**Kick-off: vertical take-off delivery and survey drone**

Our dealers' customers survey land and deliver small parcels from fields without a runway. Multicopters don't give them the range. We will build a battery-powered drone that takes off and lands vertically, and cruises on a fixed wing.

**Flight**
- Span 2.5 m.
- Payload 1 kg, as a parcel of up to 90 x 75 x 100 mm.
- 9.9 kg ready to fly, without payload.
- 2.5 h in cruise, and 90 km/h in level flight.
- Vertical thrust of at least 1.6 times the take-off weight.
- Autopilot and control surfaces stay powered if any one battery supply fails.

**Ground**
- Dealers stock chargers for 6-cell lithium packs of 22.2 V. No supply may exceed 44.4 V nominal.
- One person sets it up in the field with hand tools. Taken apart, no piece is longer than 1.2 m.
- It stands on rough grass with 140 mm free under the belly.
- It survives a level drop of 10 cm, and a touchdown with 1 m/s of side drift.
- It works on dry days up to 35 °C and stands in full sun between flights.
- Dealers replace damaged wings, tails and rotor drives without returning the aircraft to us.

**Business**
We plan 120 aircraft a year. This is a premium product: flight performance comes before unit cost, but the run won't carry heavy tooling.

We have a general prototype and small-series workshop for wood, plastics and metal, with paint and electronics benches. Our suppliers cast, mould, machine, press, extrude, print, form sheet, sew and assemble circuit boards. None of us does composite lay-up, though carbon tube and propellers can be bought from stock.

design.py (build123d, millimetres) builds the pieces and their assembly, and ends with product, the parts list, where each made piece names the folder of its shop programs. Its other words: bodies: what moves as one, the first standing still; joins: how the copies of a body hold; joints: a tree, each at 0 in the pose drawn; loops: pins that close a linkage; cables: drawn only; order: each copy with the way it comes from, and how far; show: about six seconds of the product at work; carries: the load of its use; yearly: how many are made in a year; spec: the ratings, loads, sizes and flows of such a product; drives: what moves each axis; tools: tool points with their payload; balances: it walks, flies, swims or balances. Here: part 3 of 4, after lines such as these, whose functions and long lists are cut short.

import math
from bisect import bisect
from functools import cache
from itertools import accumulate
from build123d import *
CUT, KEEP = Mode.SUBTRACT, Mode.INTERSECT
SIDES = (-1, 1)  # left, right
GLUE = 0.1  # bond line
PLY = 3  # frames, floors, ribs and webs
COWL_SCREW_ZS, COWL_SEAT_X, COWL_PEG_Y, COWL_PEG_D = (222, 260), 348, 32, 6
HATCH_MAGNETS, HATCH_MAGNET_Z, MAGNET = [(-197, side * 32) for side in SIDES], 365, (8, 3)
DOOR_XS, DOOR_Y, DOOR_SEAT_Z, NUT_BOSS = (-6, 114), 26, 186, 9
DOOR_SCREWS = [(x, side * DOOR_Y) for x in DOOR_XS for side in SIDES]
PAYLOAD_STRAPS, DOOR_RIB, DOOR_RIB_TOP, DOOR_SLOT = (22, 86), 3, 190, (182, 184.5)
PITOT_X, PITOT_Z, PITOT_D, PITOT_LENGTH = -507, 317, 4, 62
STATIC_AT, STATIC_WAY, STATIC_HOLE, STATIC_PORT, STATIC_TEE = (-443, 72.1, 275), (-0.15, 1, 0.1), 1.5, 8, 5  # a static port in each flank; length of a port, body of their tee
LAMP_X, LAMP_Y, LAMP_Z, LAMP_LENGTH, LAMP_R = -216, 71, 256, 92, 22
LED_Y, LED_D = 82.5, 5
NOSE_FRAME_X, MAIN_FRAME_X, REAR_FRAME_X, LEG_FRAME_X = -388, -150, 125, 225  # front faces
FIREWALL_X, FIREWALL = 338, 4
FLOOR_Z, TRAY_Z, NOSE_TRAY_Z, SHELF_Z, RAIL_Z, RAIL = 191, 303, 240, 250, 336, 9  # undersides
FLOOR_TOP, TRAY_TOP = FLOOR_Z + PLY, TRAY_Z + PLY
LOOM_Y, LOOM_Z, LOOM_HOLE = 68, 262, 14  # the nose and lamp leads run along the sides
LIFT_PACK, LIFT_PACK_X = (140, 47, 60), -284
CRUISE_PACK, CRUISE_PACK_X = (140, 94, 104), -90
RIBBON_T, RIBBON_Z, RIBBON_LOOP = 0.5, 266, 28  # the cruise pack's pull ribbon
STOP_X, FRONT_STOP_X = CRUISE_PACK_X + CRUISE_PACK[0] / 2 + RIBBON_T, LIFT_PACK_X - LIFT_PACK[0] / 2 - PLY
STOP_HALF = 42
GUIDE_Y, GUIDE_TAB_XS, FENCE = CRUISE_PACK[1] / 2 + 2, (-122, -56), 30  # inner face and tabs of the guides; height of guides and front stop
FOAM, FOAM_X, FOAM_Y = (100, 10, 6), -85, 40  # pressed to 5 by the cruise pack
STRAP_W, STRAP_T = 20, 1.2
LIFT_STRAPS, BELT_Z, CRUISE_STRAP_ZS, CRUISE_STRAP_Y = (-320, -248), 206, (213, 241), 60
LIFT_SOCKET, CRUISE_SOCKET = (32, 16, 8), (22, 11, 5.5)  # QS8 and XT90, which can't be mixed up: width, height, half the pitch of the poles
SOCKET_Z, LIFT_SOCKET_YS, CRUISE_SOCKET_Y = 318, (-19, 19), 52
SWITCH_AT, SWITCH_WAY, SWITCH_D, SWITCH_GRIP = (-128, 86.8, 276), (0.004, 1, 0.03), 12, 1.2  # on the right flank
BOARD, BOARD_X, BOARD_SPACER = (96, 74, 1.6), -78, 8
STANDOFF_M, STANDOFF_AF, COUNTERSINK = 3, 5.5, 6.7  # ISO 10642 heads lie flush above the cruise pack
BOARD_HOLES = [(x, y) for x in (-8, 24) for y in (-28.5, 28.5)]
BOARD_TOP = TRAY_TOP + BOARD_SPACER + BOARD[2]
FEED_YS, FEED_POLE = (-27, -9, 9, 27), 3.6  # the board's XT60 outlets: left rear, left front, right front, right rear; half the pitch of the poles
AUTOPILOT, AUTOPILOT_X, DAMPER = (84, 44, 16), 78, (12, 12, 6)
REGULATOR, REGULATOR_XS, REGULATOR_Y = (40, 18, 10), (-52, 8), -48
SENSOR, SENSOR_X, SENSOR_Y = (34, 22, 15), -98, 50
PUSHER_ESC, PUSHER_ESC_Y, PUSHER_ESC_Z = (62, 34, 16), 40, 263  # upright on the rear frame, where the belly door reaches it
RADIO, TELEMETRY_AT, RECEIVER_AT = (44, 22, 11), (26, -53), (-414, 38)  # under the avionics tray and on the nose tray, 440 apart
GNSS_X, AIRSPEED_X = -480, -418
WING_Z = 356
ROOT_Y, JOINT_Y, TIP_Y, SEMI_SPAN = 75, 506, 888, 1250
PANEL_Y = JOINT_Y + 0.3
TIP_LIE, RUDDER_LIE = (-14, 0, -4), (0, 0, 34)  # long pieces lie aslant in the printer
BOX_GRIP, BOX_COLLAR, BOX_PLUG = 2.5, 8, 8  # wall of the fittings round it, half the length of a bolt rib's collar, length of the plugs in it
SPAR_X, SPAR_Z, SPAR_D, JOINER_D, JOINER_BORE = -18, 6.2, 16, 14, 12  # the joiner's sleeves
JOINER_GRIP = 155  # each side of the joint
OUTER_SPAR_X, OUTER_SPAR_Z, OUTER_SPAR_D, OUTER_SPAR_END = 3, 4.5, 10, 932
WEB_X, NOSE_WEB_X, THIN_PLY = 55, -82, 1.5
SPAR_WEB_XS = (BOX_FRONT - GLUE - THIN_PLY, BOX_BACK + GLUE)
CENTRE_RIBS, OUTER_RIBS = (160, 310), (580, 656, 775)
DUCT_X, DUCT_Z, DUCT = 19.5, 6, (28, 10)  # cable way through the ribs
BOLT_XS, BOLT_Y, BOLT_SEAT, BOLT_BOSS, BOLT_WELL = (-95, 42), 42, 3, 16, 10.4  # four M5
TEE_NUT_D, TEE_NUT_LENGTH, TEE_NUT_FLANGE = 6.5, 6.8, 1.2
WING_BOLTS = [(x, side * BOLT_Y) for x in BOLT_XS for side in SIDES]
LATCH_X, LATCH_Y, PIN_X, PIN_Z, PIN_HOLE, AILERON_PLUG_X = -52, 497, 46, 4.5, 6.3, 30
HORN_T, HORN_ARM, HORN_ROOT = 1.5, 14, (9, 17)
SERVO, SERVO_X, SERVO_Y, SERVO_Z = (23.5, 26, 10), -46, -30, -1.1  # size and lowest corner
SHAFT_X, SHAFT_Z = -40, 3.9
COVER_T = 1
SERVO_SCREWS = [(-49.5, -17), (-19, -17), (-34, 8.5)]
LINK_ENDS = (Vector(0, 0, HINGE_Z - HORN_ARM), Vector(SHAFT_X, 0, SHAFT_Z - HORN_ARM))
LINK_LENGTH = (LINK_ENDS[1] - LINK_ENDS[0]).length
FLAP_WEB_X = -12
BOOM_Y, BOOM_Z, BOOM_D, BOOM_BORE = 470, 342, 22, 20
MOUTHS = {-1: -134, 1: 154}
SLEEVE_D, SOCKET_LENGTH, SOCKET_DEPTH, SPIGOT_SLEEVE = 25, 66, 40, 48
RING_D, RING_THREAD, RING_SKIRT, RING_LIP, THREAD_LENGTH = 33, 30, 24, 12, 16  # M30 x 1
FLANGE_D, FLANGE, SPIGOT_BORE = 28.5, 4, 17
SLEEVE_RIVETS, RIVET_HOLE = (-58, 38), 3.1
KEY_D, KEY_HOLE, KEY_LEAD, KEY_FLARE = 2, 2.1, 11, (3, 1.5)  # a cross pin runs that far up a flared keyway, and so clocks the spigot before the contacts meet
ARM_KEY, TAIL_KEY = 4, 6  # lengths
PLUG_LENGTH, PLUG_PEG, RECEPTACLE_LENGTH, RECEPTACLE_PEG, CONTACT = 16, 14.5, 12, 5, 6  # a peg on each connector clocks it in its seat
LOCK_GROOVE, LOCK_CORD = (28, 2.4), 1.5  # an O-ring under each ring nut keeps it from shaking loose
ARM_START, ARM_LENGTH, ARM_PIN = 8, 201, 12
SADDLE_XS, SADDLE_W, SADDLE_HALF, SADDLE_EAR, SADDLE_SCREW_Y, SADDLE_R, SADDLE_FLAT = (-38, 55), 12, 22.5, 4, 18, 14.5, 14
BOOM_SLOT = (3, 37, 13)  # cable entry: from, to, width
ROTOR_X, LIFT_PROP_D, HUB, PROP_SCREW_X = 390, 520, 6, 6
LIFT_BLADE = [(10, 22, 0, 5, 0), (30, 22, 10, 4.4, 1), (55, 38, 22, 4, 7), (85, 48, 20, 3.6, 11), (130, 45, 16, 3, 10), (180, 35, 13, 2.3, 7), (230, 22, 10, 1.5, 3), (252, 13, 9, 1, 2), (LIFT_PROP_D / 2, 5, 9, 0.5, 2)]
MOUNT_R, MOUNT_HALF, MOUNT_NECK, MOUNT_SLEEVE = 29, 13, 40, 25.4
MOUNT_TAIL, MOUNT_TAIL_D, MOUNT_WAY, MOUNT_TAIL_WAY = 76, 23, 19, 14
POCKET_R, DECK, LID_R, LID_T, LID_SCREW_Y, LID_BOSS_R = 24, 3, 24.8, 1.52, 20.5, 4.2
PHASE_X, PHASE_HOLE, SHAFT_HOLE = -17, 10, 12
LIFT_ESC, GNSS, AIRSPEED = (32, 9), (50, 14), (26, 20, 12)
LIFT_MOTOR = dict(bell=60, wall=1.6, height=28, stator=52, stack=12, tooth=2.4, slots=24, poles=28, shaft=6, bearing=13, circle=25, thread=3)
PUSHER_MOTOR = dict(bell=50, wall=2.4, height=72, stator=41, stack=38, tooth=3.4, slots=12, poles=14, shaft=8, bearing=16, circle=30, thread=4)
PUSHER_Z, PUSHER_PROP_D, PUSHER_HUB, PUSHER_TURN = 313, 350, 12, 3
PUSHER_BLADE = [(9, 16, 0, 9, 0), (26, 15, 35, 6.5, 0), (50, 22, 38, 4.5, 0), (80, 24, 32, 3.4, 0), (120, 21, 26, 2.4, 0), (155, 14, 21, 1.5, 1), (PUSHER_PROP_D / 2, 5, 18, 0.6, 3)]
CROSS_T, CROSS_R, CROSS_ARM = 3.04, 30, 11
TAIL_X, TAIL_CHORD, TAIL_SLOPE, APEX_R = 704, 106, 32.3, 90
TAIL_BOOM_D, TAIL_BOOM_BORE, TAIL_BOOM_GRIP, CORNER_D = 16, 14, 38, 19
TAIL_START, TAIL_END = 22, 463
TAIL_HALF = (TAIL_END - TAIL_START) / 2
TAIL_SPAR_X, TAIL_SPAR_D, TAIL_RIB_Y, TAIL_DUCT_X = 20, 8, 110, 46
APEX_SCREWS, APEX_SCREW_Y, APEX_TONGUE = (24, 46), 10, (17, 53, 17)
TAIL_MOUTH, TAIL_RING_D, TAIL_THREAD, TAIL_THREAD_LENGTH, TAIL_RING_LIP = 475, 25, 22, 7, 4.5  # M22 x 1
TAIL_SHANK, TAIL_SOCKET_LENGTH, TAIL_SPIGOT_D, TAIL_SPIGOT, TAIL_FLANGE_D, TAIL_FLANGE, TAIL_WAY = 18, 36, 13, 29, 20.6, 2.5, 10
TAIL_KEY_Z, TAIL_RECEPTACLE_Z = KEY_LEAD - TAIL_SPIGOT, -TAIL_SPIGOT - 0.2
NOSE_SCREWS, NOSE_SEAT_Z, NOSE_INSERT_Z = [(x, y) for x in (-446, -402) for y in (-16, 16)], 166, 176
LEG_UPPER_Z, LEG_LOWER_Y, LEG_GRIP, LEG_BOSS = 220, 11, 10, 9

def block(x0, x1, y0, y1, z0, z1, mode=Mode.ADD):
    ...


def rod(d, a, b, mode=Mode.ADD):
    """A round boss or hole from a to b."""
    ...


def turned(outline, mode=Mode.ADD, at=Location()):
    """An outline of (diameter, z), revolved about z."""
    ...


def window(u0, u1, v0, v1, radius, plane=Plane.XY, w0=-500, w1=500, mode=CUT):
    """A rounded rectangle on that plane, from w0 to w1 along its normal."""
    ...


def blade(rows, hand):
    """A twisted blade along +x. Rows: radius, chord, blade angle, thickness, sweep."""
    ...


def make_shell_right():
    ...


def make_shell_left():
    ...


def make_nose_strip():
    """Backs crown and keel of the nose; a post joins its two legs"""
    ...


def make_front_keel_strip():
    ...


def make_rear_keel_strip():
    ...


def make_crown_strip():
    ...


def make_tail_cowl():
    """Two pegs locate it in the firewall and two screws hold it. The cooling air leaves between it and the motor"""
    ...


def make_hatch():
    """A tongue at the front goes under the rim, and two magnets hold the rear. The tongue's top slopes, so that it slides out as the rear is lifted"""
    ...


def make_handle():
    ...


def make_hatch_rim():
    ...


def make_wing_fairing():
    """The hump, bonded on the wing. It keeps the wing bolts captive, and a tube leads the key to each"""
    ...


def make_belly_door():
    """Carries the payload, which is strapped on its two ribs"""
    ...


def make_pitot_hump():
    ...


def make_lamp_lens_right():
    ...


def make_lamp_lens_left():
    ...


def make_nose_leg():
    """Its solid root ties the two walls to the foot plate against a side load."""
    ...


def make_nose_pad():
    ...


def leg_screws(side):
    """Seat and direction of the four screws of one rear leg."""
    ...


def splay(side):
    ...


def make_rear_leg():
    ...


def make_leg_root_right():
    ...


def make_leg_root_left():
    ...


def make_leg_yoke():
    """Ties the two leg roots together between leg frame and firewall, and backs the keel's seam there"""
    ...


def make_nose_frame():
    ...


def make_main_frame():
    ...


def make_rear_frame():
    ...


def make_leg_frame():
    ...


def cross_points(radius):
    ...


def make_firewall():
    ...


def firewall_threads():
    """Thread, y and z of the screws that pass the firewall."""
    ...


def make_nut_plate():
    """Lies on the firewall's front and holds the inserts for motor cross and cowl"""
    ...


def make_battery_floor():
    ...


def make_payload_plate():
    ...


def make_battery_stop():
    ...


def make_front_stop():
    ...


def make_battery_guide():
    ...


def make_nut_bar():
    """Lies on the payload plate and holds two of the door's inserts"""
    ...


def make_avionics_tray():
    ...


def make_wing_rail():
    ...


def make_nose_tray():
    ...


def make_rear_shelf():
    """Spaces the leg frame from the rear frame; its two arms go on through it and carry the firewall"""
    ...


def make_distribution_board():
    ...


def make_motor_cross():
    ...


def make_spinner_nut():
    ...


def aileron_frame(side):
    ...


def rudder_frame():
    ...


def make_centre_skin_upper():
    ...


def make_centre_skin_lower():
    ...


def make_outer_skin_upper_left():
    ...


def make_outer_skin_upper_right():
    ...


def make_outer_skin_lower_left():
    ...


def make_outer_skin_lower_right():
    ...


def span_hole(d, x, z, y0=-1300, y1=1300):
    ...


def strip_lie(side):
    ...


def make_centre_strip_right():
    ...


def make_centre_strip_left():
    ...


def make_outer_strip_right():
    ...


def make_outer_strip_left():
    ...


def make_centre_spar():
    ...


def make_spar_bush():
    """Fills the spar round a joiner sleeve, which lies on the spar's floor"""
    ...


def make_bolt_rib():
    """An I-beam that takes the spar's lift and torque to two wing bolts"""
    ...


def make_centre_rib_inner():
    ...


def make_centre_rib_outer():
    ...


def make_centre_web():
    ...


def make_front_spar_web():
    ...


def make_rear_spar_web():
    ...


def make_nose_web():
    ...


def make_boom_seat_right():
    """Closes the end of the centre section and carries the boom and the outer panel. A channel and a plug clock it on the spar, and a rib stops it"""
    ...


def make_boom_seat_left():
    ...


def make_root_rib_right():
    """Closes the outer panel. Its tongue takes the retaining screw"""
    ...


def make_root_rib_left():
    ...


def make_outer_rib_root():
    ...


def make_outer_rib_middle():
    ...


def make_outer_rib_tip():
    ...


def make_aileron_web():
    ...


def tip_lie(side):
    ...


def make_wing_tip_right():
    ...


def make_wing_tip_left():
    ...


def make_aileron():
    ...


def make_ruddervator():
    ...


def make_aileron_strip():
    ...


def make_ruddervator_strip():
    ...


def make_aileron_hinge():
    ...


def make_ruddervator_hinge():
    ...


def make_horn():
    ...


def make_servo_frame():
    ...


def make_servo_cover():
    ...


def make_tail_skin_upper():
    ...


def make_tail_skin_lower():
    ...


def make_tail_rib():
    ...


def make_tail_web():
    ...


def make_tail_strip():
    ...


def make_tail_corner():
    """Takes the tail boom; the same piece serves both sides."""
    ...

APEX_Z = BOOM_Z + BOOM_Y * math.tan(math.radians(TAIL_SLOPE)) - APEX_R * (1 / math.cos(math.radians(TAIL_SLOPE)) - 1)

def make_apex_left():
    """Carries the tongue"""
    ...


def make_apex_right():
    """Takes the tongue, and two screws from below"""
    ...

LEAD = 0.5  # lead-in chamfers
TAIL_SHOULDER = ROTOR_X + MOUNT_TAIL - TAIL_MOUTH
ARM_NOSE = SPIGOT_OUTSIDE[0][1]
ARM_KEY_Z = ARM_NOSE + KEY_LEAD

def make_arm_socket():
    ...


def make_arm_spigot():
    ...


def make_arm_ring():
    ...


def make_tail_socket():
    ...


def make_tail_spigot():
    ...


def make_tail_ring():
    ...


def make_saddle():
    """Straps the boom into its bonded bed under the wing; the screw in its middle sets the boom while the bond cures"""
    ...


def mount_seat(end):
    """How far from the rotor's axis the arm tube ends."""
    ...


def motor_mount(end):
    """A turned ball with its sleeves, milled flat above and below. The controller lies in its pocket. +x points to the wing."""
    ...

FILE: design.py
def make_front_mount():
    return motor_mount(-1)


def make_rear_mount():
    return motor_mount(1)


def make_mount_lid():
    """Closes the mount and cools the controller"""
    with BuildPart() as lid:
        with BuildSketch():
            Circle(LID_R)
            with Locations((0, -LID_SCREW_Y), (0, LID_SCREW_Y)):
                Circle(1.7, mode=CUT)
        extrude(amount=LID_T)
    return lid.part


def make_propeller_plate():
    with BuildPart() as plate:
        with BuildSketch():
            SlotOverall(30, 20)
            Circle(2.1, mode=CUT)
            with Locations((-PROP_SCREW_X, 0), (PROP_SCREW_X, 0)):
                Circle(1.7, mode=CUT)
        extrude(amount=LID_T)
    return plate.part


# ---- Bought parts

def tube(d, bore, z0, z1):
    turned([(bore, z0), (d, z0), (d, z1), (bore, z1)])


def carbon_tube(d, bore, length):
    with BuildPart() as stock:
        tube(d, bore, 0, length)
    return stock.part


def make_boom_root():
    x0, x1, slot = MOUTHS[-1] + SOCKET_DEPTH, MOUTHS[1] - SOCKET_DEPTH, BOOM_SLOT[2] / 2
    with BuildPart() as root:
        rod(BOOM_D, (x0, 0, 0), (x1, 0, 0))
        rod(BOOM_BORE, (x0, 0, 0), (x1, 0, 0), CUT)
        window(*BOOM_SLOT[:2], -slot, slot, 6, w0=0, w1=20)
        for end, mouth in MOUTHS.items():
            span_hole(RIVET_HOLE, mouth + end * SLEEVE_RIVETS[0], 0)
            peg = mouth - end * (SOCKET_DEPTH + RECEPTACLE_PEG)
            span_hole(KEY_HOLE, peg, 0)
            block(peg, mouth, -20, 20, -KEY_HOLE / 2, KEY_HOLE / 2, CUT)
        for x in SADDLE_XS:
            rod(3.1, (x, 0, 0), (x, 0, -20), CUT)
    return root.part


def make_arm_tube():
    end = ARM_START + ARM_LENGTH
    with BuildPart() as arm:
        tube(BOOM_D, BOOM_BORE, ARM_START, end)
        rod(RIVET_HOLE, (0, 0, SLEEVE_RIVETS[1]), (20, 0, SLEEVE_RIVETS[1]), CUT)
        span_hole(RIVET_HOLE, 0, end - ARM_PIN)
    return arm.part


def motor_levels(motor):
    """Bottom and top of the stator stack, and top of the bearing tube."""
    foot = 8 if motor["stack"] < 20 else 13
    return foot, foot + motor["stack"], foot + motor["stack"] + 1


def motor_base(motor):
    foot, _, top = motor_levels(motor)
    seat, hub, boss = motor["bearing"], motor["bearing"] + 3, 2 * motor["thread"]
    with BuildPart() as base:
        turned([(seat, 0), (motor["bell"] - 6, 0), (motor["bell"] - 1, 2), (motor["bell"] - 1, 3.5), (hub + 2, 3.5), (hub + 2, foot), (hub, foot), (hub, top), (seat, top), (seat, top - 5), (seat - 2, top - 5), (seat - 2, 7), (seat, 7)])
        for x, y in cross_points(motor["circle"] / 2):
            rod(boss, (x, y, 3), (x, y, boss))
            rod(motor["thread"], (x, y, 0), (x, y, boss), CUT)
        for angle in (0, 90, 180, 270):  # vents; the leads leave through one of them
            window(12.5, 21.5, -4.5, 4.5, 4, Plane.XY.rotated((0, 0, angle)), -1, 3.6)
    return base.part


def motor_teeth(motor):
    """Radius of the yoke and of the tooth tips, and width of a tooth."""
    tips = motor["stator"] / 2
    yoke = tips - 9
    return yoke, tips, motor["tooth"]


def motor_stator(motor):
    foot, (yoke, tips, tooth) = motor_levels(motor)[0], motor_teeth(motor)
    with BuildPart() as stator:
        with BuildSketch(Plane.XY.offset(foot)):
            Circle(yoke)
            with PolarLocations((yoke + tips) / 2, motor["slots"]):
                Rectangle(tips - yoke + 2, tooth)
            with PolarLocations(tips, motor["slots"]):
                Rectangle(2.6, 0.75 * 2 * math.pi * tips / motor["slots"])
            Circle(tips, mode=KEEP)
            Circle(motor["bearing"] / 2 + 1.5, mode=CUT)
        extrude(amount=motor["stack"])
    return stator.part


def motor_windings(motor):
    """Each coil widens outward with its slot."""
    (foot, head, _), (yoke, tips, tooth) = motor_levels(motor), motor_teeth(motor)
    inner, outer, flare = yoke + 0.3, tips - 1.6, 0.92 * math.pi / motor["slots"]
    with BuildPart() as coils:
        tube(2 * yoke + 9, 2 * yoke + 5, foot - 1.8, foot - 0.6)
        with BuildSketch(Plane.XY.offset((foot + head) / 2)):
            with PolarLocations(0, motor["slots"]):
                Polygon((inner, -flare * inner), (outer, -flare * outer), (outer, flare * outer), (inner, flare * inner), align=None)
        extrude(amount=motor["stack"] / 2 + 1.3, both=True)
        with Locations((0, 0, (foot + head) / 2)):
            with PolarLocations((inner + outer) / 2, motor["slots"]):
                Box(tips - yoke, tooth, motor["stack"], mode=CUT)
    return coils.part


def motor_magnets(motor):
    foot, head, _ = motor_levels(motor)
    inner, outer = motor["stator"] / 2 + 0.5, motor["bell"] / 2 - motor["wall"]
    with BuildPart() as ring:
        tube(2 * outer, 2 * inner, foot, head)
        with Locations((0, 0, (foot + head) / 2)):
            with PolarLocations(inner, motor["poles"]):
                Box(2 * (outer - inner) - 0.6, 1, motor["stack"], mode=CUT)
    return ring.part


def motor_bell(motor):
    """Bell, spokes and shaft. The lift motor ends in a 4 mm pilot with two M3 at 12 mm, the pusher in an M8 adapter."""
    _, head, top = motor_levels(motor)
    d, shaft, height, roof = motor["bell"], motor["shaft"] - 0.03, motor["height"], head + 3
    bore = d - 2 * motor["wall"]
    stud, reach = (4, 8) if motor is LIFT_MOTOR else (8, 23)
    with BuildPart() as bell:
        turned([(0, 0.3), (shaft, 0.3), (shaft, 1.25), (shaft - 1, 1.25), (shaft - 1, 2), (shaft, 2), (shaft, top + 0.05), (shaft + 2, top + 0.05), (shaft + 2, top + 1), (20, top + 1), (24, roof), (bore, roof), (bore, 4.5), (d, 4.5), (d, roof),
                (d - 5, roof + 2.5), (24, roof + 3), (22, height), (stud, height), (stud, height + reach - LEAD), (stud - 1, height + reach), (0, height + reach)])
        with Locations((0, 0, roof + 1.5)):
            with PolarLocations(d / 4 + 4.5, 6, start_angle=30):
                Cylinder(d / 4 - 9, 3.2, mode=CUT)
        if motor is LIFT_MOTOR:
            for x in (-PROP_SCREW_X, PROP_SCREW_X):
                rod(3, (x, 0, height - 5.5), (x, 0, height), CUT)
    return bell.part


def motor_bearing(motor):
    d, bore = motor["bearing"], motor["shaft"]
    with BuildPart() as bearing:
        turned([(bore, 0), (bore + 2, 0), (bore + 2, 0.4), (d - 2, 0.4), (d - 2, 0), (d, 0), (d, 5), (d - 2, 5), (d - 2, 4.6), (bore + 2, 4.6), (bore + 2, 5), (bore, 5)])
    return bearing.part


def motor_circlip(motor):
    with BuildPart() as clip:
        tube(motor["shaft"] + 3.5, motor["shaft"] - 1.03, 1.25, 1.95)
        block(0, 10, -1.5, 1.5, 0, 3, CUT)
    return clip.part


def propeller(rows, hand, hub, holes):
    one = Pos(0, 0, hub / 2) * blade(rows, hand)
    with BuildPart() as screw:
        rod(30 if hub < 10 else 28, (0, 0, 0), (0, 0, hub))
        add([one, Rot(0, 0, 180) * one])
        for d, x in holes:
            rod(d, (x, 0, 0), (x, 0, hub), CUT)
    return screw.part


def make_lift_propeller(hand):
    return propeller(LIFT_BLADE, hand, HUB, [(4.05, 0), (3.2, -PROP_SCREW_X), (3.2, PROP_SCREW_X)])


def make_pusher_propeller():
    return propeller(PUSHER_BLADE, -1, PUSHER_HUB, [(8.1, 0)])


def case(size, radius=2):
    """A closed unit that stands on z = 0."""
    with BuildPart() as unit:
        with BuildSketch():
            RectangleRounded(*size[:2], radius)
        extrude(amount=size[2])
        fillet(unit.edges().group_by(Axis.Z)[-1], radius / 2)
    return unit.part


def make_puck(d, height):
    with BuildPart() as puck:
        turned([(0, 0), (d, 0), (d, height - 2), (d - 4, height), (0, height)])
    return puck.part


def make_pusher_esc():
    length, width, height = PUSHER_ESC
    with BuildPart() as esc:
        add(case(PUSHER_ESC))
        for y in range(-12, 13, 4):
            block(6 - length / 2, length / 2 - 6, y - 1.2, y + 1.2, height - 3, height, CUT)
    return esc.part


def make_radio():
    with BuildPart() as radio:
        add(case(RADIO))
        rod(5, (10, 0, RADIO[2] - 1), (10, 0, 72))  # aerial
    return radio.part


def make_pack_strap():
    half, low, height = LIFT_PACK[1], -PLY, LIFT_PACK[2]
    with BuildPart() as strap:
        window(-half - STRAP_T, half + STRAP_T, low - STRAP_T, height + STRAP_T, STRAP_T, Plane.YZ, -STRAP_W / 2, STRAP_W / 2, Mode.ADD)
        window(-half, half, low, height, 0, Plane.YZ)
    return strap.part


def make_cross_strap():
    """Closes across the cruise pack's front; each end passes a slot in the main frame and is bonded on its back."""
    front, half, t, y, back = CRUISE_PACK_X - CRUISE_PACK[0] / 2, CRUISE_PACK[1] / 2, STRAP_T, CRUISE_STRAP_Y - STRAP_T / 2, MAIN_FRAME_X + PLY
    inner = [(front, half - 1), (MAIN_FRAME_X - 0.3, y), (back + t, y), (back + t, y + 13)]
    outer = [(front - t, half - 0.6), (MAIN_FRAME_X - 0.9, y + t), (back, y + t), (back, y + 13)]
    side = inner + outer[::-1]
    with BuildPart() as strap:
        with BuildSketch():
            Polygon(*side, *((x, -y) for x, y in side[::-1]), align=None)
        extrude(amount=STRAP_W / 2, both=True)
    return strap.part


def band(inner, thick):
    """A closed strap that stands on edge round an outline of (x, y), of which the half with y > 0 is given."""
    with BuildPart() as strap:
        with BuildSketch():
            Polygon(*((x, -y) for x, y in inner), *inner[::-1], align=None)
            offset(amount=thick)
            Polygon(*((x, -y) for x, y in inner), *inner[::-1], align=None, mode=CUT)
        extrude(amount=STRAP_W / 2, both=True)
    return strap.part


def make_pack_belt():
    """Goes round both lift packs and the front stop, over the two straps, and draws the packs against the stop."""
    half, back = LIFT_PACK[1], LIFT_PACK_X + LIFT_PACK[0] / 2
    over_straps = [(x + way * (STRAP_W / 2 + ramp), half + STRAP_T * (not ramp)) for x in LIFT_STRAPS for way, ramp in ((-1, 5), (-1, 0), (1, 0), (1, 5))]
    return band([(FRONT_STOP_X, STOP_HALF), (FRONT_STOP_X + PLY + 2, half), *over_straps, (back, half)], STRAP_T)


def make_pull_ribbon():
    """A tight band round the cruise pack, with a finger loop sewn on, which stands under the hatch."""
    half, front = CRUISE_PACK[1] / 2, CRUISE_PACK_X - CRUISE_PACK[0] / 2
    with BuildPart() as ribbon:
        add(band([(front, half), (front + CRUISE_PACK[0], half)], RIBBON_T))
        add(band([(front - RIBBON_LOOP, 15), (front - RIBBON_T, 25)], RIBBON_T))
    return ribbon.part


def make_payload_strap():
    """Passes the slots in the door's ribs; it is drawn closed over the empty door."""
    half, low = DOOR_Y + DOOR_RIB / 2, DOOR_SLOT[1]
    with BuildPart() as strap:
        window(-half - STRAP_T, half + STRAP_T, low - STRAP_T, DOOR_RIB_TOP + STRAP_T, STRAP_T, Plane.YZ, -STRAP_W / 2, STRAP_W / 2, Mode.ADD)
        window(-half, half, low, DOOR_RIB_TOP, 0, Plane.YZ)
    return strap.part


def make_grommet():
    d, bore = LOOM_HOLE, LOOM_HOLE - 4
    with BuildPart() as grommet:
        turned([(bore, 2), (d + 3, 2), (d + 4, 0), (d, 0), (d, -PLY), (d + 1.6, -PLY), (d - 1, -PLY - 2), (bore, -PLY - 2)])
    return grommet.part


def make_cable_bush():
    with BuildPart() as bush:
        tube(PHASE_HOLE + 2, PHASE_HOLE - 2, -1, 0)
        tube(PHASE_HOLE - GLUE, PHASE_HOLE - 2, 0, DECK)
    return bush.part


def make_slot_liner():
    (x0, x1, width), wall = BOOM_SLOT, 1
    with BuildPart() as liner:
        rod(BOOM_D + 0.6, (x0 - 1, 0, 0), (x1 + 1, 0, 0))
        rod(BOOM_BORE - 1, (x0 - 1, 0, 0), (x1 + 1, 0, 0), CUT)
        window(x0, x1, -width / 2, width / 2, 6, w0=0, w1=20, mode=KEEP)
        window(x0 + wall, x1 - wall, wall - width / 2, width / 2 - wall, 6 - wall)
    return liner.part


def make_o_ring(bore, cord):
    with BuildPart() as ring:
        Torus((bore + cord) / 2, cord / 2)
    return ring.part


def make_blind_rivet(grip):
    """As set, with the stump of its mandrel."""
    with BuildPart() as rivet:
        turned([(0, 0.4), (2, 0.4), (2, 1.3), (4, 1.05), (6.3, 0.45), (6.3, 0), (3, 0), (3, -grip), (4.3, -grip - 1.2), (3.2, -grip - 3), (2.4, -grip - 4.2), (0, -grip - 4.2)])
    return rivet.part


def make_standoff():
    with BuildPart() as standoff:
        Cylinder(0.59 * STANDOFF_AF, BOARD_SPACER, align=(Align.CENTER, Align.CENTER, Align.MIN))
        chamfer(standoff.edges().filter_by(GeomType.CIRCLE), 0.08 * STANDOFF_AF)
        with BuildSketch():
            RegularPolygon(STANDOFF_AF / 2, 6, major_radius=False, rotation=30)
            Circle(STANDOFF_M / 2, mode=CUT)
        extrude(amount=BOARD_SPACER, mode=KEEP)
    return standoff.part


def make_battery_socket(size):
    """A socket in a flanged holder, which lies on the frame at x = 0."""
    w, h = size[0] / 2, size[1] / 2
    with BuildPart() as socket:
        window(-w, w, -h, h, 2, Plane.YZ, -12, 9, Mode.ADD)
        window(-w - 2.5, w + 2.5, -h - 2.5, h + 2.5, 3, Plane.YZ, -2, 0, Mode.ADD)
        add(plug_nose(size, 0), mode=CUT)
    return socket.part

def plug_nose(size, play):
    w, h = size[0] / 2 - 1.2 - play, size[1] / 2 - 1.2 - play
    return Solid.extrude(Face(Wire.make_polygon([(-12, y, z) for y, z in ((-w, -h), (w - 2, -h), (w, 2 - h), (w, h - 2), (w - 2, h), (-w, h))])), (9, 0, 0))


def make_battery_plug(size):
    w, h = size[0] / 2, size[1] / 2
    with BuildPart() as plug:
        window(-w, w, -h, h, 2, Plane.YZ, -24, -12, Mode.ADD)
        add(plug_nose(size, -0.02))
    return plug.part


def contacts(d, radius, *angles):
    """Diameter and place of contacts on a circle."""
    return [(d, radius * math.cos(a), radius * math.sin(a)) for a in map(math.radians, angles)]


SERVO_CONTACTS = contacts(1.8, 2.5, 0, 120, 240)  # supply, ground, signal
ARM_CONTACTS = contacts(3.5, FEED_POLE, 0, 180) + contacts(1, 5.5, 60, 90, 120, 250, 290)  # the feed; the ruddervator's three cores and the throttle pair


def make_plug(d, pins):
    with BuildPart() as plug:
        turned([(0, 0), (d - 1, 0), (d, LEAD), (d, PLUG_LENGTH), (0, PLUG_LENGTH)])
        rod(KEY_D, (0, 0, PLUG_PEG), (d / 2 + 1, 0, PLUG_PEG))
        for pin, x, y in pins:
            turned([(0, -CONTACT), (pin - 0.6, -CONTACT), (pin, 0.5 - CONTACT), (pin, 0), (0, 0)], at=Pos(x, y))
    return plug.part


def make_receptacle(d, pins):
    """Its contacts float, and a funnel leads each pin in."""
    with BuildPart() as receptacle:
        turned([(0, 0), (d, 0), (d, LEAD - RECEPTACLE_LENGTH), (d - 1, -RECEPTACLE_LENGTH), (0, -RECEPTACLE_LENGTH)])
        rod(KEY_D, (0, 0, -RECEPTACLE_PEG), (d / 2 + 1, 0, -RECEPTACLE_PEG))
        for pin, x, y in pins:
            turned([(0, 0), (pin + 0.8, 0), (pin + 0.05, -LEAD), (pin + 0.05, -CONTACT - 1), (0, -CONTACT - 1)], CUT, Pos(x, y))
    return receptacle.part


def make_servo_case():
    y, z = SERVO_Y + SERVO[1], SHAFT_Z
    with BuildPart() as servo:
        window(SERVO_X, SERVO_X + SERVO[0], SERVO_Z, SERVO_Z + SERVO[2], 1, Plane.XZ, -y, -SERVO_Y, Mode.ADD)
        block(SERVO_X - 6, SERVO_X + SERVO[0] + 6, SERVO_SCREWS[0][1] - 3, SERVO_SCREWS[0][1] + 3, SERVO_Z, SERVO_Z + 1.5)
        rod(9, (SHAFT_X, y, z), (SHAFT_X, y + 1.5, z))
        span_hole(4.05, SHAFT_X, z, y - 6, 0)
        for x, y in SERVO_SCREWS[:2]:
            rod(2.4, (x, y, -5), (x, y, 5), CUT)
    return servo.part


def make_servo_arm():
    x, z, eye = SHAFT_X, SHAFT_Z, LINK_ENDS[1].Z
    with BuildPart() as arm:
        rod(4, (x, SERVO_Y + SERVO[1] - 6, z), (x, 2.4, z))
        rod(7, (x, -2.4, z), (x, 1.2, z))
        with BuildSketch(Plane.XZ):
            with Locations((x, (z + eye) / 2)):
                SlotCenterToCenter(HORN_ARM, 5, rotation=90)
        extrude(amount=HORN_T / 2, both=True)
        span_hole(2.1, x, eye)
    return arm.part


CLEVIS_NECK, CLEVIS_LENGTH, CLEVIS_HALF = 10.5, 17, 2.7


def make_clevis():
    """Its pin is an M2 screw along y; the pushrod lies along +x."""
    with BuildPart() as clevis:
        window(-2.6, CLEVIS_NECK + 1, -2.3, 2.3, 1.5, Plane.XZ, -CLEVIS_HALF, CLEVIS_HALF, Mode.ADD)
        rod(4.2, (CLEVIS_NECK, 0, 0), (CLEVIS_LENGTH, 0, 0))
        block(-5, CLEVIS_NECK - 1, -HORN_T / 2 - 0.1, HORN_T / 2 + 0.1, -5, 5, CUT)
        span_hole(2, 0, 0)
        rod(2, (CLEVIS_NECK, 0, 0), (CLEVIS_LENGTH, 0, 0), CUT)
    return clevis.part


def make_pitot():
    with BuildPart() as pitot:
        tube(PITOT_D, 2.6, 0, PITOT_LENGTH)
    return pitot.part


def make_static_port():
    """Its flange is bonded inside the shell, behind the hole."""
    with BuildPart() as port:
        turned([(STATIC_HOLE, 0), (8, 0), (8, -1), (2.4, -1), (2.4, 2 - STATIC_PORT), (2.8, 2 - STATIC_PORT), (2.2, -STATIC_PORT), (STATIC_HOLE, -STATIC_PORT)])
    return port.part


def make_static_tee():
    with BuildPart() as tee:
        Box(STATIC_TEE, STATIC_TEE, STATIC_TEE)
        ends = [(0, -STATIC_PORT, 0), (0, STATIC_PORT, 0), (STATIC_PORT, 0, 0)]
        for end in ends:
            rod(2.6, (0, 0, 0), end)
        rod(STATIC_HOLE, *ends[:2], CUT)
        rod(1.2, (0, 0, 0), ends[2], CUT)
    return tee.part


def make_led():
    with BuildPart() as led:
        turned([(0, 0), (5.8, 0), (5.8, 1), (LED_D, 1), (LED_D, 6.1), (3.6, 7.8), (0, 8.6)])
        block(-1.5, 1.5, -0.25, 0.25, -4, 0)
    return led.part


def make_push_switch():
    with BuildPart() as switch:
        turned([(0, -18), (10, -18), (10, -12), (SWITCH_D, -12), (SWITCH_D, 0), (14, 0), (14, 0.7), (12.4, 1.5), (9, 1.5), (8.6, 1.8), (0, 1.8)])
        for x in (-2.5, 2.5):
            block(x - 0.25, x + 0.25, -1.1, 1.1, -23, -18)
    return switch.part


def make_switch_nut():
    with BuildPart() as nut:
        with BuildSketch(Plane.XY.offset(-SWITCH_GRIP)):
            RegularPolygon(7, 6, major_radius=False)
            Circle(SWITCH_D / 2, mode=CUT)
        extrude(amount=-3)
    return nut.part


def make_screw(d, length, head, high, domed=False):
    """ISO 4762, or ISO 7380 if domed."""
    crown = [(head, 0.15 * high), (0.9 * head, 0.4 * high), (0.6 * head, high)] if domed else [(head, 0.9 * high), (head - 0.2 * high, high)]
    with BuildPart() as screw:
        turned([(0, -length), (0.76 * d, -length), (d, 0.12 * d - length), (d, 0), (head, 0), *crown, (0, high)])
        with BuildSketch(Plane.XY.offset(high)):
            RegularPolygon((0.32 if domed else 0.4) * d, 6, major_radius=False)
        extrude(amount=-0.55 * high, mode=CUT)
    return screw.part


def make_countersunk_screw(d, length, head):
    """ISO 10642."""
    with BuildPart() as screw:
        turned([(0, -length), (0.8 * d, -length), (d, 0.1 * d - length), (d, (d - head) / 2), (head, 0), (0, 0)])
        with BuildSketch():
            RegularPolygon(d / 3, 6, major_radius=False)
        extrude(amount=-0.4 * d, mode=CUT)
    return screw.part


def make_tapping_screw(length):
    with BuildPart() as screw:
        turned([(0, -length), (0.4, -length), (2.2, 1.8 - length), (2.2, 0), (4.2, 0), (4.2, 1), (2.8, 1.8), (0, 1.8)])
        for a, b in ((1, 0.25), (0.25, 1)):
            block(-a, a, -b, b, 0.8, 2, CUT)
    return screw.part


def make_nut(d, flats, high):
    """ISO 4032."""
    with BuildPart() as nut:
        with BuildSketch():
            RegularPolygon(flats / 2, 6, major_radius=False)
            Circle(d / 2, mode=CUT)
        extrude(amount=high)
    return nut.part


def make_ring(d, bore, z0, z1):
    """A washer or insert."""
    with BuildPart() as ring:
        tube(d, bore, z0, z1)
    return ring.part


def make_pin(d, z0, z1):
    """A dowel, threaded rod or magnet."""
    edge = min(0.1 * d, 0.07 * (z1 - z0))
    with BuildPart() as pin:
        turned([(0, z0), (d - 2 * edge, z0), (d, z0 + edge), (d, z1 - edge), (d - 2 * edge, z1), (0, z1)])
    return pin.part


def make_tee_nut():
    with BuildPart() as nut:
        tube(17, 5, -TEE_NUT_FLANGE, 0)
        tube(TEE_NUT_D, 5, 0, TEE_NUT_LENGTH)
    return nut.part


# ---- Places

def facing(point, way):
    """A place whose z points that way: the way a screw's head looks."""
    return Location(Plane(point, z_dir=way))


def spot(place, *point):
    return tuple((place * Pos(*point)).position)


def heading(place, *way):
    return [round(v, 6) for v in (place * Pos(*way)).position - place.position]


DOWN = Rot(180, 0, 0)
WING = Pos(0, 0, WING_Z)
ARMS = [(side, end) for side in SIDES for end in (-1, 1)]  # left front, left rear, right front, right rear
# 1 turns anticlockwise from above. The front rotors' inner blades sweep aft, so that the booms' twist under a yaw command adds to the rotors' torque.
HANDS = [-side * end for side, end in ARMS]  # diagonal rotors turn alike, not those of one side, so that yaw can be steered
COUPLINGS = [Location(Plane((MOUTHS[end], side * BOOM_Y, BOOM_Z), x_dir=(0, side, 0), z_dir=(end, 0, 0))) for side, end in ARMS]
TAIL_COUPLINGS = [Location(Plane((TAIL_MOUTH, side * BOOM_Y, BOOM_Z), x_dir=(0, 0, -1), z_dir=(1, 0, 0))) for side in SIDES]
MOUNTS = [Pos(end * ROTOR_X, side * BOOM_Y, BOOM_Z) * Rot(0, 0, 180 * (end > 0)) for side, end in ARMS]
MOTORS = [mount * Pos(0, 0, MOUNT_HALF) for mount in MOUNTS]
HUBS = [motor * Pos(0, 0, LIFT_MOTOR["height"]) for motor in MOTORS]
SADDLES = [Location(Plane((x, side * BOOM_Y, BOOM_Z), x_dir=(0, 1, 0), z_dir=(1, 0, 0))) for side in SIDES for x in SADDLE_XS]
CROSS = Pos(FIREWALL_X + FIREWALL, 0, PUSHER_Z) * Rot(0, 90, 0)
PUSHER = CROSS * Pos(0, 0, CROSS_T)
PUSHER_NUT = PUSHER * Pos(0, 0, PUSHER_MOTOR["height"] + PUSHER_HUB) * Rot(0, 0, PUSHER_TURN)
CORNERS = [Pos(TAIL_X, side * BOOM_Y, BOOM_Z) * Rot(90 + side * (90 - TAIL_SLOPE), 0, 0) for side in SIDES]
PANELS = [Pos(TAIL_X, side * BOOM_Y, BOOM_Z) * Rot(-side * TAIL_SLOPE, 0, 0) * Pos(0, -side * (TAIL_START + TAIL_HALF), 0) for side in SIDES]
APEX = Pos(TAIL_X, 0, APEX_Z)
FLAPS = [WING * aileron_frame(side) for side in SIDES] + [panel * rudder_frame() for panel in PANELS]
CLEVISES = [Location(Plane(a, x_dir=b - a, z_dir=(b - a).cross(Vector(0, 1, 0)))) for a, b in (LINK_ENDS, LINK_ENDS[::-1])]
LEG_BOLTS = [facing((x, y, NOSE_SEAT_Z), (0, 0, -1)) for x, y in NOSE_SCREWS] + [facing(*screw) for side in SIDES for screw in leg_screws(side)]
SWITCH = facing(SWITCH_AT, SWITCH_WAY)
BOARD_POSTS = [Pos(BOARD_X + x, y, TRAY_TOP) for x, y in BOARD_HOLES]
FIREWALL_INSERTS = [facing((FIREWALL_X, y, z), (1, 0, 0)) for _, y, z in firewall_threads()]
MOUNT_RIVETS = [mount * Pos(mount_seat(end) + ARM_PIN, 0, -MOUNT_SLEEVE / 2 if end < 0 else -MOUNT_HALF) * DOWN for mount, (_, end) in zip(MOUNTS, ARMS)]
WING_PLUGS = [WING * Location(Plane((AILERON_PLUG_X, side * JOINT_Y, DUCT_Z), x_dir=(1, 0, 0), z_dir=(0, side, 0))) for side in SIDES]
STATIC_PORTS = [facing(*((x, side * y, z) for x, y, z in (STATIC_AT, STATIC_WAY))) for side in SIDES]
TEE = Pos(STATIC_AT[0], 0, NOSE_TRAY_Z + PLY + STATIC_TEE / 2)
ESC = Location(Plane((REAR_FRAME_X, PUSHER_ESC_Y, PUSHER_ESC_Z), x_dir=(0, 0, 1), z_dir=(-1, 0, 0)))
TELEMETRY, RECEIVER = Pos(*TELEMETRY_AT, TRAY_Z) * DOWN, Pos(*RECEIVER_AT, NOSE_TRAY_Z + PLY)
PUSHROD = 18
ARM_PLUG_D, ARM_RECEPTACLE_D, SMALL_PLUG_D = SPIGOT_BORE - 2 * GLUE, BOOM_BORE - 2 * GLUE, TAIL_WAY - 2 * GLUE


def spanwise(side, x, y, z):
    return WING * facing((x, side * y, z), (0, side, 0))


def both_ways(x):
    """The places of a thin web in the left and the right wing: the left one is turned over."""
    return [WING * Pos(2 * x + THIN_PLY, 0, 0) * Rot(0, 0, 180), WING]


def copies(places, piece):
    return [place * piece for place in places]


if __name__ == "__main__":
    rail = make_wing_rail()
    assembly = Compound(children=[
        Location() * make_shell_left(),  # Fuselage left-1
        Location() * make_shell_right(),  # Fuselage right-1
        Location() * make_nose_strip(),  # Nose strip-1
        Location() * make_front_keel_strip(),  # Front keel strip-1
        Location() * make_rear_keel_strip(),  # Rear keel strip-1
        Location() * make_crown_strip(),  # Crown strip-1
        Location() * make_hatch(),  # Hatch-1
        Location() * make_handle(),  # Hatch handle-1
        Location() * make_hatch_rim(),  # Hatch rim-1
        *copies([Pos(x, y, HATCH_MAGNET_Z - drop) for drop in (0, MAGNET[1]) for x, y in HATCH_MAGNETS], make_pin(MAGNET[0], 0, MAGNET[1])),  # Hatch magnet
        Location() * make_wing_fairing(),  # Wing fairing-1
        Location() * make_tail_cowl(),  # Tail cowl-1
        *copies([facing((COWL_SEAT_X, 0, z), (1, 0, 0)) for z in COWL_SCREW_ZS], make_screw(3, 16, 5.7, 1.65, True)),  # Cowl screw
        Location() * make_belly_door(),  # Belly door-1
        *copies([Pos(x, y, DOOR_SEAT_Z) * DOWN for x, y in DOOR_SCREWS], make_screw(4, 16, 7.6, 2.2, True)),  # Door screw
        *copies([Pos(x, 0, 0) for x in PAYLOAD_STRAPS], make_payload_strap()),  # Payload strap
        *copies([Pos(x, 0, FLOOR_TOP) for x in DOOR_XS], make_nut_bar()),  # Nut bar
        *copies([Pos(x, y, FLOOR_TOP) * DOWN for x, y in DOOR_SCREWS], make_ring(5, 4, -6, 0)),  # Door insert
        Location() * make_pitot_hump(),  # Pitot fairing-1
        facing((PITOT_X, 0, PITOT_Z), (1, 0, 0)) * make_pitot(),  # Pitot tube-1
        *copies(STATIC_PORTS, make_static_port()),  # Static port
        TEE * make_static_tee(),  # Static tee-1
        Location() * make_lamp_lens_left(),  # Port lens-1
        Location() * make_lamp_lens_right(),  # Starboard lens-1
        facing((LAMP_X, -LED_Y, LAMP_Z), (0, -1, 0)) * make_led(),  # Port lamp-1
        facing((LAMP_X, LED_Y, LAMP_Z), (0, 1, 0)) * make_led(),  # Starboard lamp-1
        Location() * make_nose_leg(),  # Nose leg-1
        Location() * make_nose_pad(),  # Nose leg pad-1
        Location() * make_leg_root_left(),  # Leg root left-1
        Location() * make_leg_root_right(),  # Leg root right-1
        *copies([splay(side) for side in SIDES], make_rear_leg()),  # Rear leg
        Location() * make_leg_yoke(),  # Leg yoke-1
        *copies(LEG_BOLTS, make_screw(4, 16, 7.6, 2.2, True)),  # Leg screw
        *copies([bolt * Pos(0, 0, -LEG_GRIP) for bolt in LEG_BOLTS], make_ring(5, 4, -6, 0)),  # Leg insert
        Location() * make_nose_frame(),  # Nose frame-1
        Location() * make_main_frame(),  # Main frame-1
        Location() * make_rear_frame(),  # Rear frame-1
        Location() * make_leg_frame(),  # Leg frame-1
        Location() * make_firewall(),  # Firewall-1
        Location() * make_nut_plate(),  # Nut plate-1
        *copies(FIREWALL_INSERTS[:4], make_ring(5, 4, -6, 0)),  # Cross insert
        *copies(FIREWALL_INSERTS[4:], make_ring(4, 3, -6, 0)),  # Cowl insert
        *copies([facing((MAIN_FRAME_X, side * LOOM_Y, LOOM_Z), (-1, 0, 0)) for side in SIDES], make_grommet()),  # Grommet
        Location() * make_battery_floor(),  # Battery floor-1
        Location() * make_payload_plate(),  # Payload plate-1
        Location() * make_battery_stop(),  # Battery stop-1
        Location() * make_front_stop(),  # Front stop-1
        *copies([Pos(0, y, 0) for y in (-GUIDE_Y - PLY, GUIDE_Y)], make_battery_guide()),  # Battery guide
        *copies([Pos(FOAM_X, side * FOAM_Y, TRAY_Z) * DOWN for side in SIDES], case(FOAM, 2)),  # Battery pad
        Location() * make_avionics_tray(),  # Avionics tray-1
        Location() * make_nose_tray(),  # Nose tray-1
        Location() * make_rear_shelf(),  # Rear shelf-1
        Pos(0, 0, 2 * RAIL_Z + RAIL) * DOWN * rail,  # Wing rail-1
        Location() * rail,  # Wing rail-2
        *copies([Pos(x, y, RAIL_Z) for x, y in WING_BOLTS], make_tee_nut()),  # Tee nut
        *copies([Pos(LIFT_PACK_X, side * LIFT_PACK[1] / 2, FLOOR_TOP) for side in SIDES], case(LIFT_PACK, 4)),  # Lift battery
        Pos(CRUISE_PACK_X, 0, FLOOR_TOP) * case(CRUISE_PACK, 4),  # Cruise battery-1
        *copies([Pos(x, 0, FLOOR_TOP) for x in LIFT_STRAPS], make_pack_strap()),  # Pack strap
        *copies([Pos(0, 0, z) for z in CRUISE_STRAP_ZS], make_cross_strap()),  # Cross strap
        Pos(0, 0, BELT_Z) * make_pack_belt(),  # Pack belt-1
        Pos(0, 0, RIBBON_Z) * make_pull_ribbon(),  # Pull ribbon-1
        *copies([Pos(MAIN_FRAME_X, y, SOCKET_Z) for y in LIFT_SOCKET_YS], make_battery_socket(LIFT_SOCKET)),  # Battery socket
        *copies([Pos(MAIN_FRAME_X, y, SOCKET_Z) for y in LIFT_SOCKET_YS], make_battery_plug(LIFT_SOCKET)),  # Battery plug
        Pos(MAIN_FRAME_X, CRUISE_SOCKET_Y, SOCKET_Z) * make_battery_socket(CRUISE_SOCKET),  # Cruise socket-1
        Pos(MAIN_FRAME_X, CRUISE_SOCKET_Y, SOCKET_Z) * make_battery_plug(CRUISE_SOCKET),  # Cruise plug-1
        SWITCH * make_push_switch(),  # Arming switch-1
        SWITCH * make_switch_nut(),  # Switch nut-1
        Pos(BOARD_X, 0, TRAY_TOP + BOARD_SPACER) * make_distribution_board(),  # Distribution board-1
        *copies(BOARD_POSTS, make_standoff()),  # Standoff
        *copies([post * Pos(0, 0, -PLY) * DOWN for post in BOARD_POSTS], make_countersunk_screw(3, 6, COUNTERSINK)),  # Standoff screw
        *copies([post * Pos(0, 0, BOARD_TOP - TRAY_TOP) for post in BOARD_POSTS], make_screw(3, 5, 5.7, 1.65, True)),  # Board screw
        Pos(AUTOPILOT_X, 0, TRAY_TOP + DAMPER[2]) * case(AUTOPILOT, 5),  # Autopilot-1
        *copies([Pos(AUTOPILOT_X + a * 32, b * 14, TRAY_TOP) for a in SIDES for b in SIDES], case(DAMPER, 1)),  # Damper
        *copies([Pos(x, REGULATOR_Y, TRAY_TOP) for x in REGULATOR_XS], case(REGULATOR)),  # Regulator
        Pos(SENSOR_X, SENSOR_Y, TRAY_TOP) * case(SENSOR),  # Cruise current sensor-1
        ESC * make_pusher_esc(),  # Pusher controller-1
        TELEMETRY * make_radio(),  # Telemetry radio-1
        RECEIVER * make_radio(),  # Control receiver-1
        Pos(GNSS_X, 0, NOSE_TRAY_Z + PLY) * make_puck(*GNSS),  # Satellite receiver-1
        Pos(AIRSPEED_X, 0, NOSE_TRAY_Z + PLY) * case(AIRSPEED),  # Airspeed sensor-1
        CROSS * make_motor_cross(),  # Motor cross-1
        *copies([PUSHER * Pos(*at) for at in cross_points(CROSS_R)], make_screw(4, 14, 7.6, 2.2, True)),  # Cross screw
        *copies([CROSS * Pos(*at) * DOWN for at in cross_points(PUSHER_MOTOR["circle"] / 2)], make_screw(4, 10, 7, 4)),  # Pusher screw
        PUSHER * motor_base(PUSHER_MOTOR),  # Pusher base-1
        PUSHER * motor_stator(PUSHER_MOTOR),  # Pusher stator-1
        PUSHER * motor_windings(PUSHER_MOTOR),  # Pusher windings-1
        *copies([PUSHER * Pos(0, 0, z) for z in (2, motor_levels(PUSHER_MOTOR)[2] - 5)], motor_bearing(PUSHER_MOTOR)),  # Pusher bearing
        PUSHER * motor_bell(PUSHER_MOTOR),  # Pusher bell-1
        PUSHER * motor_magnets(PUSHER_MOTOR),  # Pusher magnets-1
        PUSHER * motor_circlip(PUSHER_MOTOR),  # Pusher circlip-1
        PUSHER_NUT * DOWN * make_pusher_propeller(),  # Pusher propeller-1
        PUSHER_NUT * make_ring(16, 8.4, 0, 1.6),  # Pusher washer-1
        PUSHER_NUT * Pos(0, 0, 1.6) * make_spinner_nut(),  # Spinner nut-1
        WING * make_centre_skin_upper(),  # Centre skin upper-1
        WING * make_centre_skin_lower(),  # Centre skin lower-1
        WING * make_centre_spar(),  # Centre spar-1
        *copies([WING * Pos(0, side * (JOINT_Y - JOINER_GRIP + BOX_PLUG / 2) - BOX_PLUG / 2, 0) for side in SIDES], make_spar_bush()),  # Spar bush
        *copies(both_ways(SPAR_WEB_XS[0]), make_front_spar_web()),  # Front spar web
        *copies(both_ways(SPAR_WEB_XS[1]), make_rear_spar_web()),  # Rear spar web
        *copies(both_ways(NOSE_WEB_X), make_nose_web()),  # Nose web
        WING * strip_lie(-1).inverse() * make_centre_strip_left(),  # Centre strip left-1
        WING * strip_lie(1).inverse() * make_centre_strip_right(),  # Centre strip right-1
        WING * make_centre_web(),  # Centre web-1
        *copies([WING * Pos(0, side * BOLT_Y, 0) for side in SIDES], make_bolt_rib()),  # Bolt rib
        *copies([WING * Pos(0, side * CENTRE_RIBS[0], 0) for side in SIDES], make_centre_rib_inner()),  # Centre rib inner
        *copies([WING * Pos(0, side * CENTRE_RIBS[1], 0) for side in SIDES], make_centre_rib_outer()),  # Centre rib outer
        WING * make_boom_seat_left(),  # Boom seat left-1
        WING * make_boom_seat_right(),  # Boom seat right-1
        *copies([WING * Pos(x, y, BOLT_SEAT) for x, y in WING_BOLTS], make_ring(10, 5.3, 0, 1)),  # Wing washer
        *copies([WING * Pos(x, y, BOLT_SEAT + 1) for x, y in WING_BOLTS], make_screw(5, 25, 8.5, 5)),  # Wing bolt
        WING * make_outer_skin_upper_left(),  # Outer skin upper left-1
        WING * make_outer_skin_lower_left(),  # Outer skin lower left-1
        WING * make_outer_skin_upper_right(),  # Outer skin upper right-1
        WING * make_outer_skin_lower_right(),  # Outer skin lower right-1
        WING * make_outer_strip_left(),  # Outer strip left-1
        WING * make_outer_strip_right(),  # Outer strip right-1
        WING * make_root_rib_left(),  # Root rib left-1
        WING * make_root_rib_right(),  # Root rib right-1
        WING * tip_lie(-1).inverse() * make_wing_tip_left(),  # Wing tip left-1
        WING * tip_lie(1).inverse() * make_wing_tip_right(),  # Wing tip right-1
        *copies([WING * Pos(0, side * OUTER_RIBS[0], 0) for side in SIDES], make_outer_rib_root()),  # Outer rib A
        *copies([WING * Pos(0, side * OUTER_RIBS[1], 0) for side in SIDES], make_outer_rib_middle()),  # Outer rib B
        *copies([WING * Pos(0, side * OUTER_RIBS[2], 0) for side in SIDES], make_outer_rib_tip()),  # Outer rib C
        *copies([spanwise(side, OUTER_SPAR_X, PANEL_Y + 2, OUTER_SPAR_Z) for side in SIDES], carbon_tube(OUTER_SPAR_D, OUTER_SPAR_D - 2, OUTER_SPAR_END - PANEL_Y - 2)),  # Outer spar
        *copies([spanwise(side, SPAR_X, y, SPAR_Z) for y in (PANEL_Y, JOINT_Y - JOINER_GRIP) for side in SIDES], carbon_tube(SPAR_D, JOINER_D, JOINER_GRIP)),  # Joiner sleeve
        *copies([spanwise(side, SPAR_X, PANEL_Y - JOINER_GRIP, SPAR_Z) for side in SIDES], carbon_tube(JOINER_D - GLUE, JOINER_BORE, 2 * JOINER_GRIP)),  # Joiner
        *copies([spanwise(side, PIN_X, JOINT_Y - 15, PIN_Z) for side in SIDES], make_pin(6, 0, 30)),  # Locating pin
        *copies([WING * Pos(LATCH_X, side * LATCH_Y, -4) * DOWN for side in SIDES], make_screw(3, 10, 5.7, 1.65, True)),  # Panel screw
        *copies([WING * Pos(LATCH_X, side * LATCH_Y, 0) * DOWN for side in SIDES], make_ring(4, 3, -6, 0)),  # Panel insert
        *copies(WING_PLUGS, make_receptacle(SMALL_PLUG_D, SERVO_CONTACTS)),  # Wing receptacle
        *copies([plug * Pos(0, 0, PANEL_Y - JOINT_Y) for plug in WING_PLUGS], make_plug(SMALL_PLUG_D, SERVO_CONTACTS)),  # Wing plug
        *copies([FLAPS[0] * Pos(2 * FLAP_WEB_X + PLY, 0, 0) * Rot(0, 0, 180), FLAPS[1]], make_aileron_web()),  # Aileron web
        *copies(FLAPS[:2], make_aileron()),  # Aileron
        *copies(FLAPS[:2], make_aileron_strip()),  # Aileron gap strip
        *copies(FLAPS[:2], make_aileron_hinge()),  # Aileron hinge tape
        *copies(FLAPS[2:], make_tail_web()),  # Tail web
        *copies([flap * Rot(RUDDER_LIE).inverse() for flap in FLAPS[2:]], make_ruddervator()),  # Ruddervator
        *copies(FLAPS[2:], make_ruddervator_strip()),  # Ruddervator gap strip
        *copies(FLAPS[2:], make_ruddervator_hinge()),  # Ruddervator hinge tape
        *copies(FLAPS, make_horn()),  # Horn
        *copies(FLAPS, make_servo_frame()),  # Servo frame
        *copies(FLAPS, make_servo_case()),  # Servo
        *copies(FLAPS, make_servo_arm()),  # Servo arm
        *copies(FLAPS, make_servo_cover()),  # Servo cover
        *copies([flap * Pos(*at, SERVO_Z - COVER_T) * DOWN for flap in FLAPS for at in SERVO_SCREWS], make_tapping_screw(9.5)),  # Servo screw
        *copies([flap * end for flap in FLAPS for end in CLEVISES], make_clevis()),  # Clevis
        *copies([flap * end * facing((0, CLEVIS_HALF, 0), (0, 1, 0)) for flap in FLAPS for end in CLEVISES], make_screw(2, 8, 3.8, 2)),  # Clevis screw
        *copies([flap * end * facing((0, -CLEVIS_HALF, 0), (0, -1, 0)) for flap in FLAPS for end in CLEVISES], make_nut(2, 4, 1.6)),  # Clevis nut
        *copies([flap * CLEVISES[0] * facing(((LINK_LENGTH + PUSHROD) / 2, 0, 0), (1, 0, 0)) for flap in FLAPS], make_pin(2, -PUSHROD, 0)),  # Pushrod
        *copies([flap * end * facing((CLEVIS_LENGTH, 0, 0), (1, 0, 0)) for flap in FLAPS for end in CLEVISES], make_nut(2, 4, 1.6)),  # Pushrod nut
        *copies(PANELS, make_tail_skin_upper()),  # Tail skin upper
        *copies(PANELS, make_tail_skin_lower()),  # Tail skin lower
        *copies([panel * Rot(RUDDER_LIE).inverse() for panel in PANELS], make_tail_strip()),  # Tail strip
        *copies([panel * Pos(0, way * TAIL_RIB_Y, 0) for panel in PANELS for way in SIDES], make_tail_rib()),  # Tail rib
        *copies([panel * facing((TAIL_SPAR_X, -TAIL_HALF - 10, 0), (0, 1, 0)) for panel in PANELS], carbon_tube(TAIL_SPAR_D, TAIL_SPAR_D - 2, 2 * TAIL_HALF + 20)),  # Tail spar
        *copies(CORNERS, make_tail_corner()),  # Tail corner socket
        APEX * make_apex_left(),  # Tail apex left-1
        APEX * make_apex_right(),  # Tail apex right-1
        *copies([APEX * Pos(x, APEX_SCREW_Y, -6.4) * DOWN for x in APEX_SCREWS], make_screw(3, 8, 5.7, 1.65, True)),  # Apex screw
        *copies([APEX * Pos(x, APEX_SCREW_Y, -2.6) * DOWN for x in APEX_SCREWS], make_ring(4, 3, -4, 0)),  # Apex insert
        *copies([joint * Pos(0, 0, TAIL_FLANGE) for joint in TAIL_COUPLINGS], carbon_tube(TAIL_BOOM_D, TAIL_BOOM_BORE, TAIL_X + TAIL_BOOM_GRIP - TAIL_MOUTH - TAIL_FLANGE)),  # Tail boom
        *copies(TAIL_COUPLINGS, make_tail_socket()),  # Tail socket
        *copies(TAIL_COUPLINGS, make_tail_spigot()),  # Tail spigot
        *copies(TAIL_COUPLINGS, make_tail_ring()),  # Tail ring
        *copies([joint * Pos(0, 0, (TAIL_SHOULDER - TAIL_THREAD_LENGTH) / 2) for joint in TAIL_COUPLINGS], make_o_ring(20, 2.5)),  # Tail O-ring
        *copies([joint * facing((MOUNT_TAIL_D / 2, 0, TAIL_KEY_Z), (-1, 0, 0)) for joint in TAIL_COUPLINGS], make_pin(KEY_D, 0, TAIL_KEY)),  # Tail key
        *copies([joint * Pos(0, 0, TAIL_RECEPTACLE_Z) for joint in TAIL_COUPLINGS], make_receptacle(SMALL_PLUG_D, SERVO_CONTACTS)),  # Tail receptacle
        *copies([joint * Pos(0, 0, -TAIL_SPIGOT) for joint in TAIL_COUPLINGS], make_plug(SMALL_PLUG_D, SERVO_CONTACTS)),  # Tail plug
        *copies([Pos(0, side * BOOM_Y, BOOM_Z) for side in SIDES], make_boom_root()),  # Boom root
        *copies([Pos(0, side * BOOM_Y, BOOM_Z) for side in SIDES], make_slot_liner()),  # Slot liner
        *copies(SADDLES, make_saddle()),  # Saddle
        *copies([saddle * facing((way * SADDLE_SCREW_Y, -SADDLE_EAR, 0), (0, -1, 0)) for saddle in SADDLES for way in SIDES], make_screw(3, 10, 5.5, 3)),  # Saddle screw
        *copies([saddle * facing((way * SADDLE_SCREW_Y, 0, 0), (0, -1, 0)) for saddle in SADDLES for way in SIDES], make_ring(4, 3, -6, 0)),  # Saddle insert
        *copies([saddle * facing((0, -SADDLE_FLAT, 0), (0, -1, 0)) for saddle in SADDLES], make_screw(3, 4, 5.7, 1.65, True)),  # Saddle key
        *copies(COUPLINGS, make_arm_socket()),  # Arm socket

        *copies(COUPLINGS, make_arm_spigot()),  # Arm spigot
        *copies(COUPLINGS, make_arm_ring()),  # Arm ring
        *copies([joint * Pos(0, 0, -THREAD_LENGTH - LOCK_GROOVE[1] / 2) for joint in COUPLINGS], make_o_ring(LOCK_GROOVE[0], LOCK_CORD)),  # Arm O-ring
        *copies([joint * facing((SLEEVE_D / 2, 0, ARM_KEY_Z), (-1, 0, 0)) for joint in COUPLINGS], make_pin(KEY_D, 0, ARM_KEY)),  # Arm key
        *copies([joint * facing((SLEEVE_D / 2, 0, z), (1, 0, 0)) for joint in COUPLINGS for z in SLEEVE_RIVETS], make_blind_rivet(2.6)),  # Sleeve rivet
        *copies([joint * Pos(0, 0, -SOCKET_DEPTH) for joint in COUPLINGS], make_receptacle(ARM_RECEPTACLE_D, ARM_CONTACTS)),  # Arm receptacle
        *copies([joint * Pos(0, 0, ARM_NOSE) for joint in COUPLINGS], make_plug(ARM_PLUG_D, ARM_CONTACTS)),  # Arm plug
        *copies(COUPLINGS, make_arm_tube()),  # Arm tube
        *copies(MOUNTS[0::2], make_front_mount()),  # Front motor mount
        *copies(MOUNTS[1::2], make_rear_mount()),  # Rear motor mount
        *copies(MOUNT_RIVETS[0::2], make_blind_rivet(2.8)),  # Front mount rivet
        *copies(MOUNT_RIVETS[1::2], make_blind_rivet(3.1)),  # Rear mount rivet
        *copies([motor * Pos(PHASE_X, 0, -DECK) for motor in MOTORS], make_cable_bush()),  # Cable bush
        *copies([mount * Pos(0, 0, -MOUNT_HALF) for mount in MOUNTS], make_mount_lid()),  # Mount lid
        *copies([mount * Pos(0, way * LID_SCREW_Y, -MOUNT_HALF) * DOWN for mount in MOUNTS for way in SIDES], make_screw(3, 8, 5.7, 1.65, True)),  # Lid screw
        *copies([mount * Pos(0, 0, LID_T - MOUNT_HALF) for mount in MOUNTS], make_puck(*LIFT_ESC)),  # Lift controller
        *copies([motor * Pos(*at, -DECK) * DOWN for motor in MOTORS for at in cross_points(LIFT_MOTOR["circle"] / 2)], make_screw(3, 8, 5.5, 3)),  # Motor screw
        *copies(MOTORS, motor_base(LIFT_MOTOR)),  # Lift base
        *copies(MOTORS, motor_stator(LIFT_MOTOR)),  # Lift stator
        *copies(MOTORS, motor_windings(LIFT_MOTOR)),  # Lift windings
        *copies([motor * Pos(0, 0, z) for motor in MOTORS for z in (2, motor_levels(LIFT_MOTOR)[2] - 5)], motor_bearing(LIFT_MOTOR)),  # Lift bearing
        *copies(MOTORS, motor_bell(LIFT_MOTOR)),  # Lift bell
        *copies(MOTORS, motor_magnets(LIFT_MOTOR)),  # Lift magnets
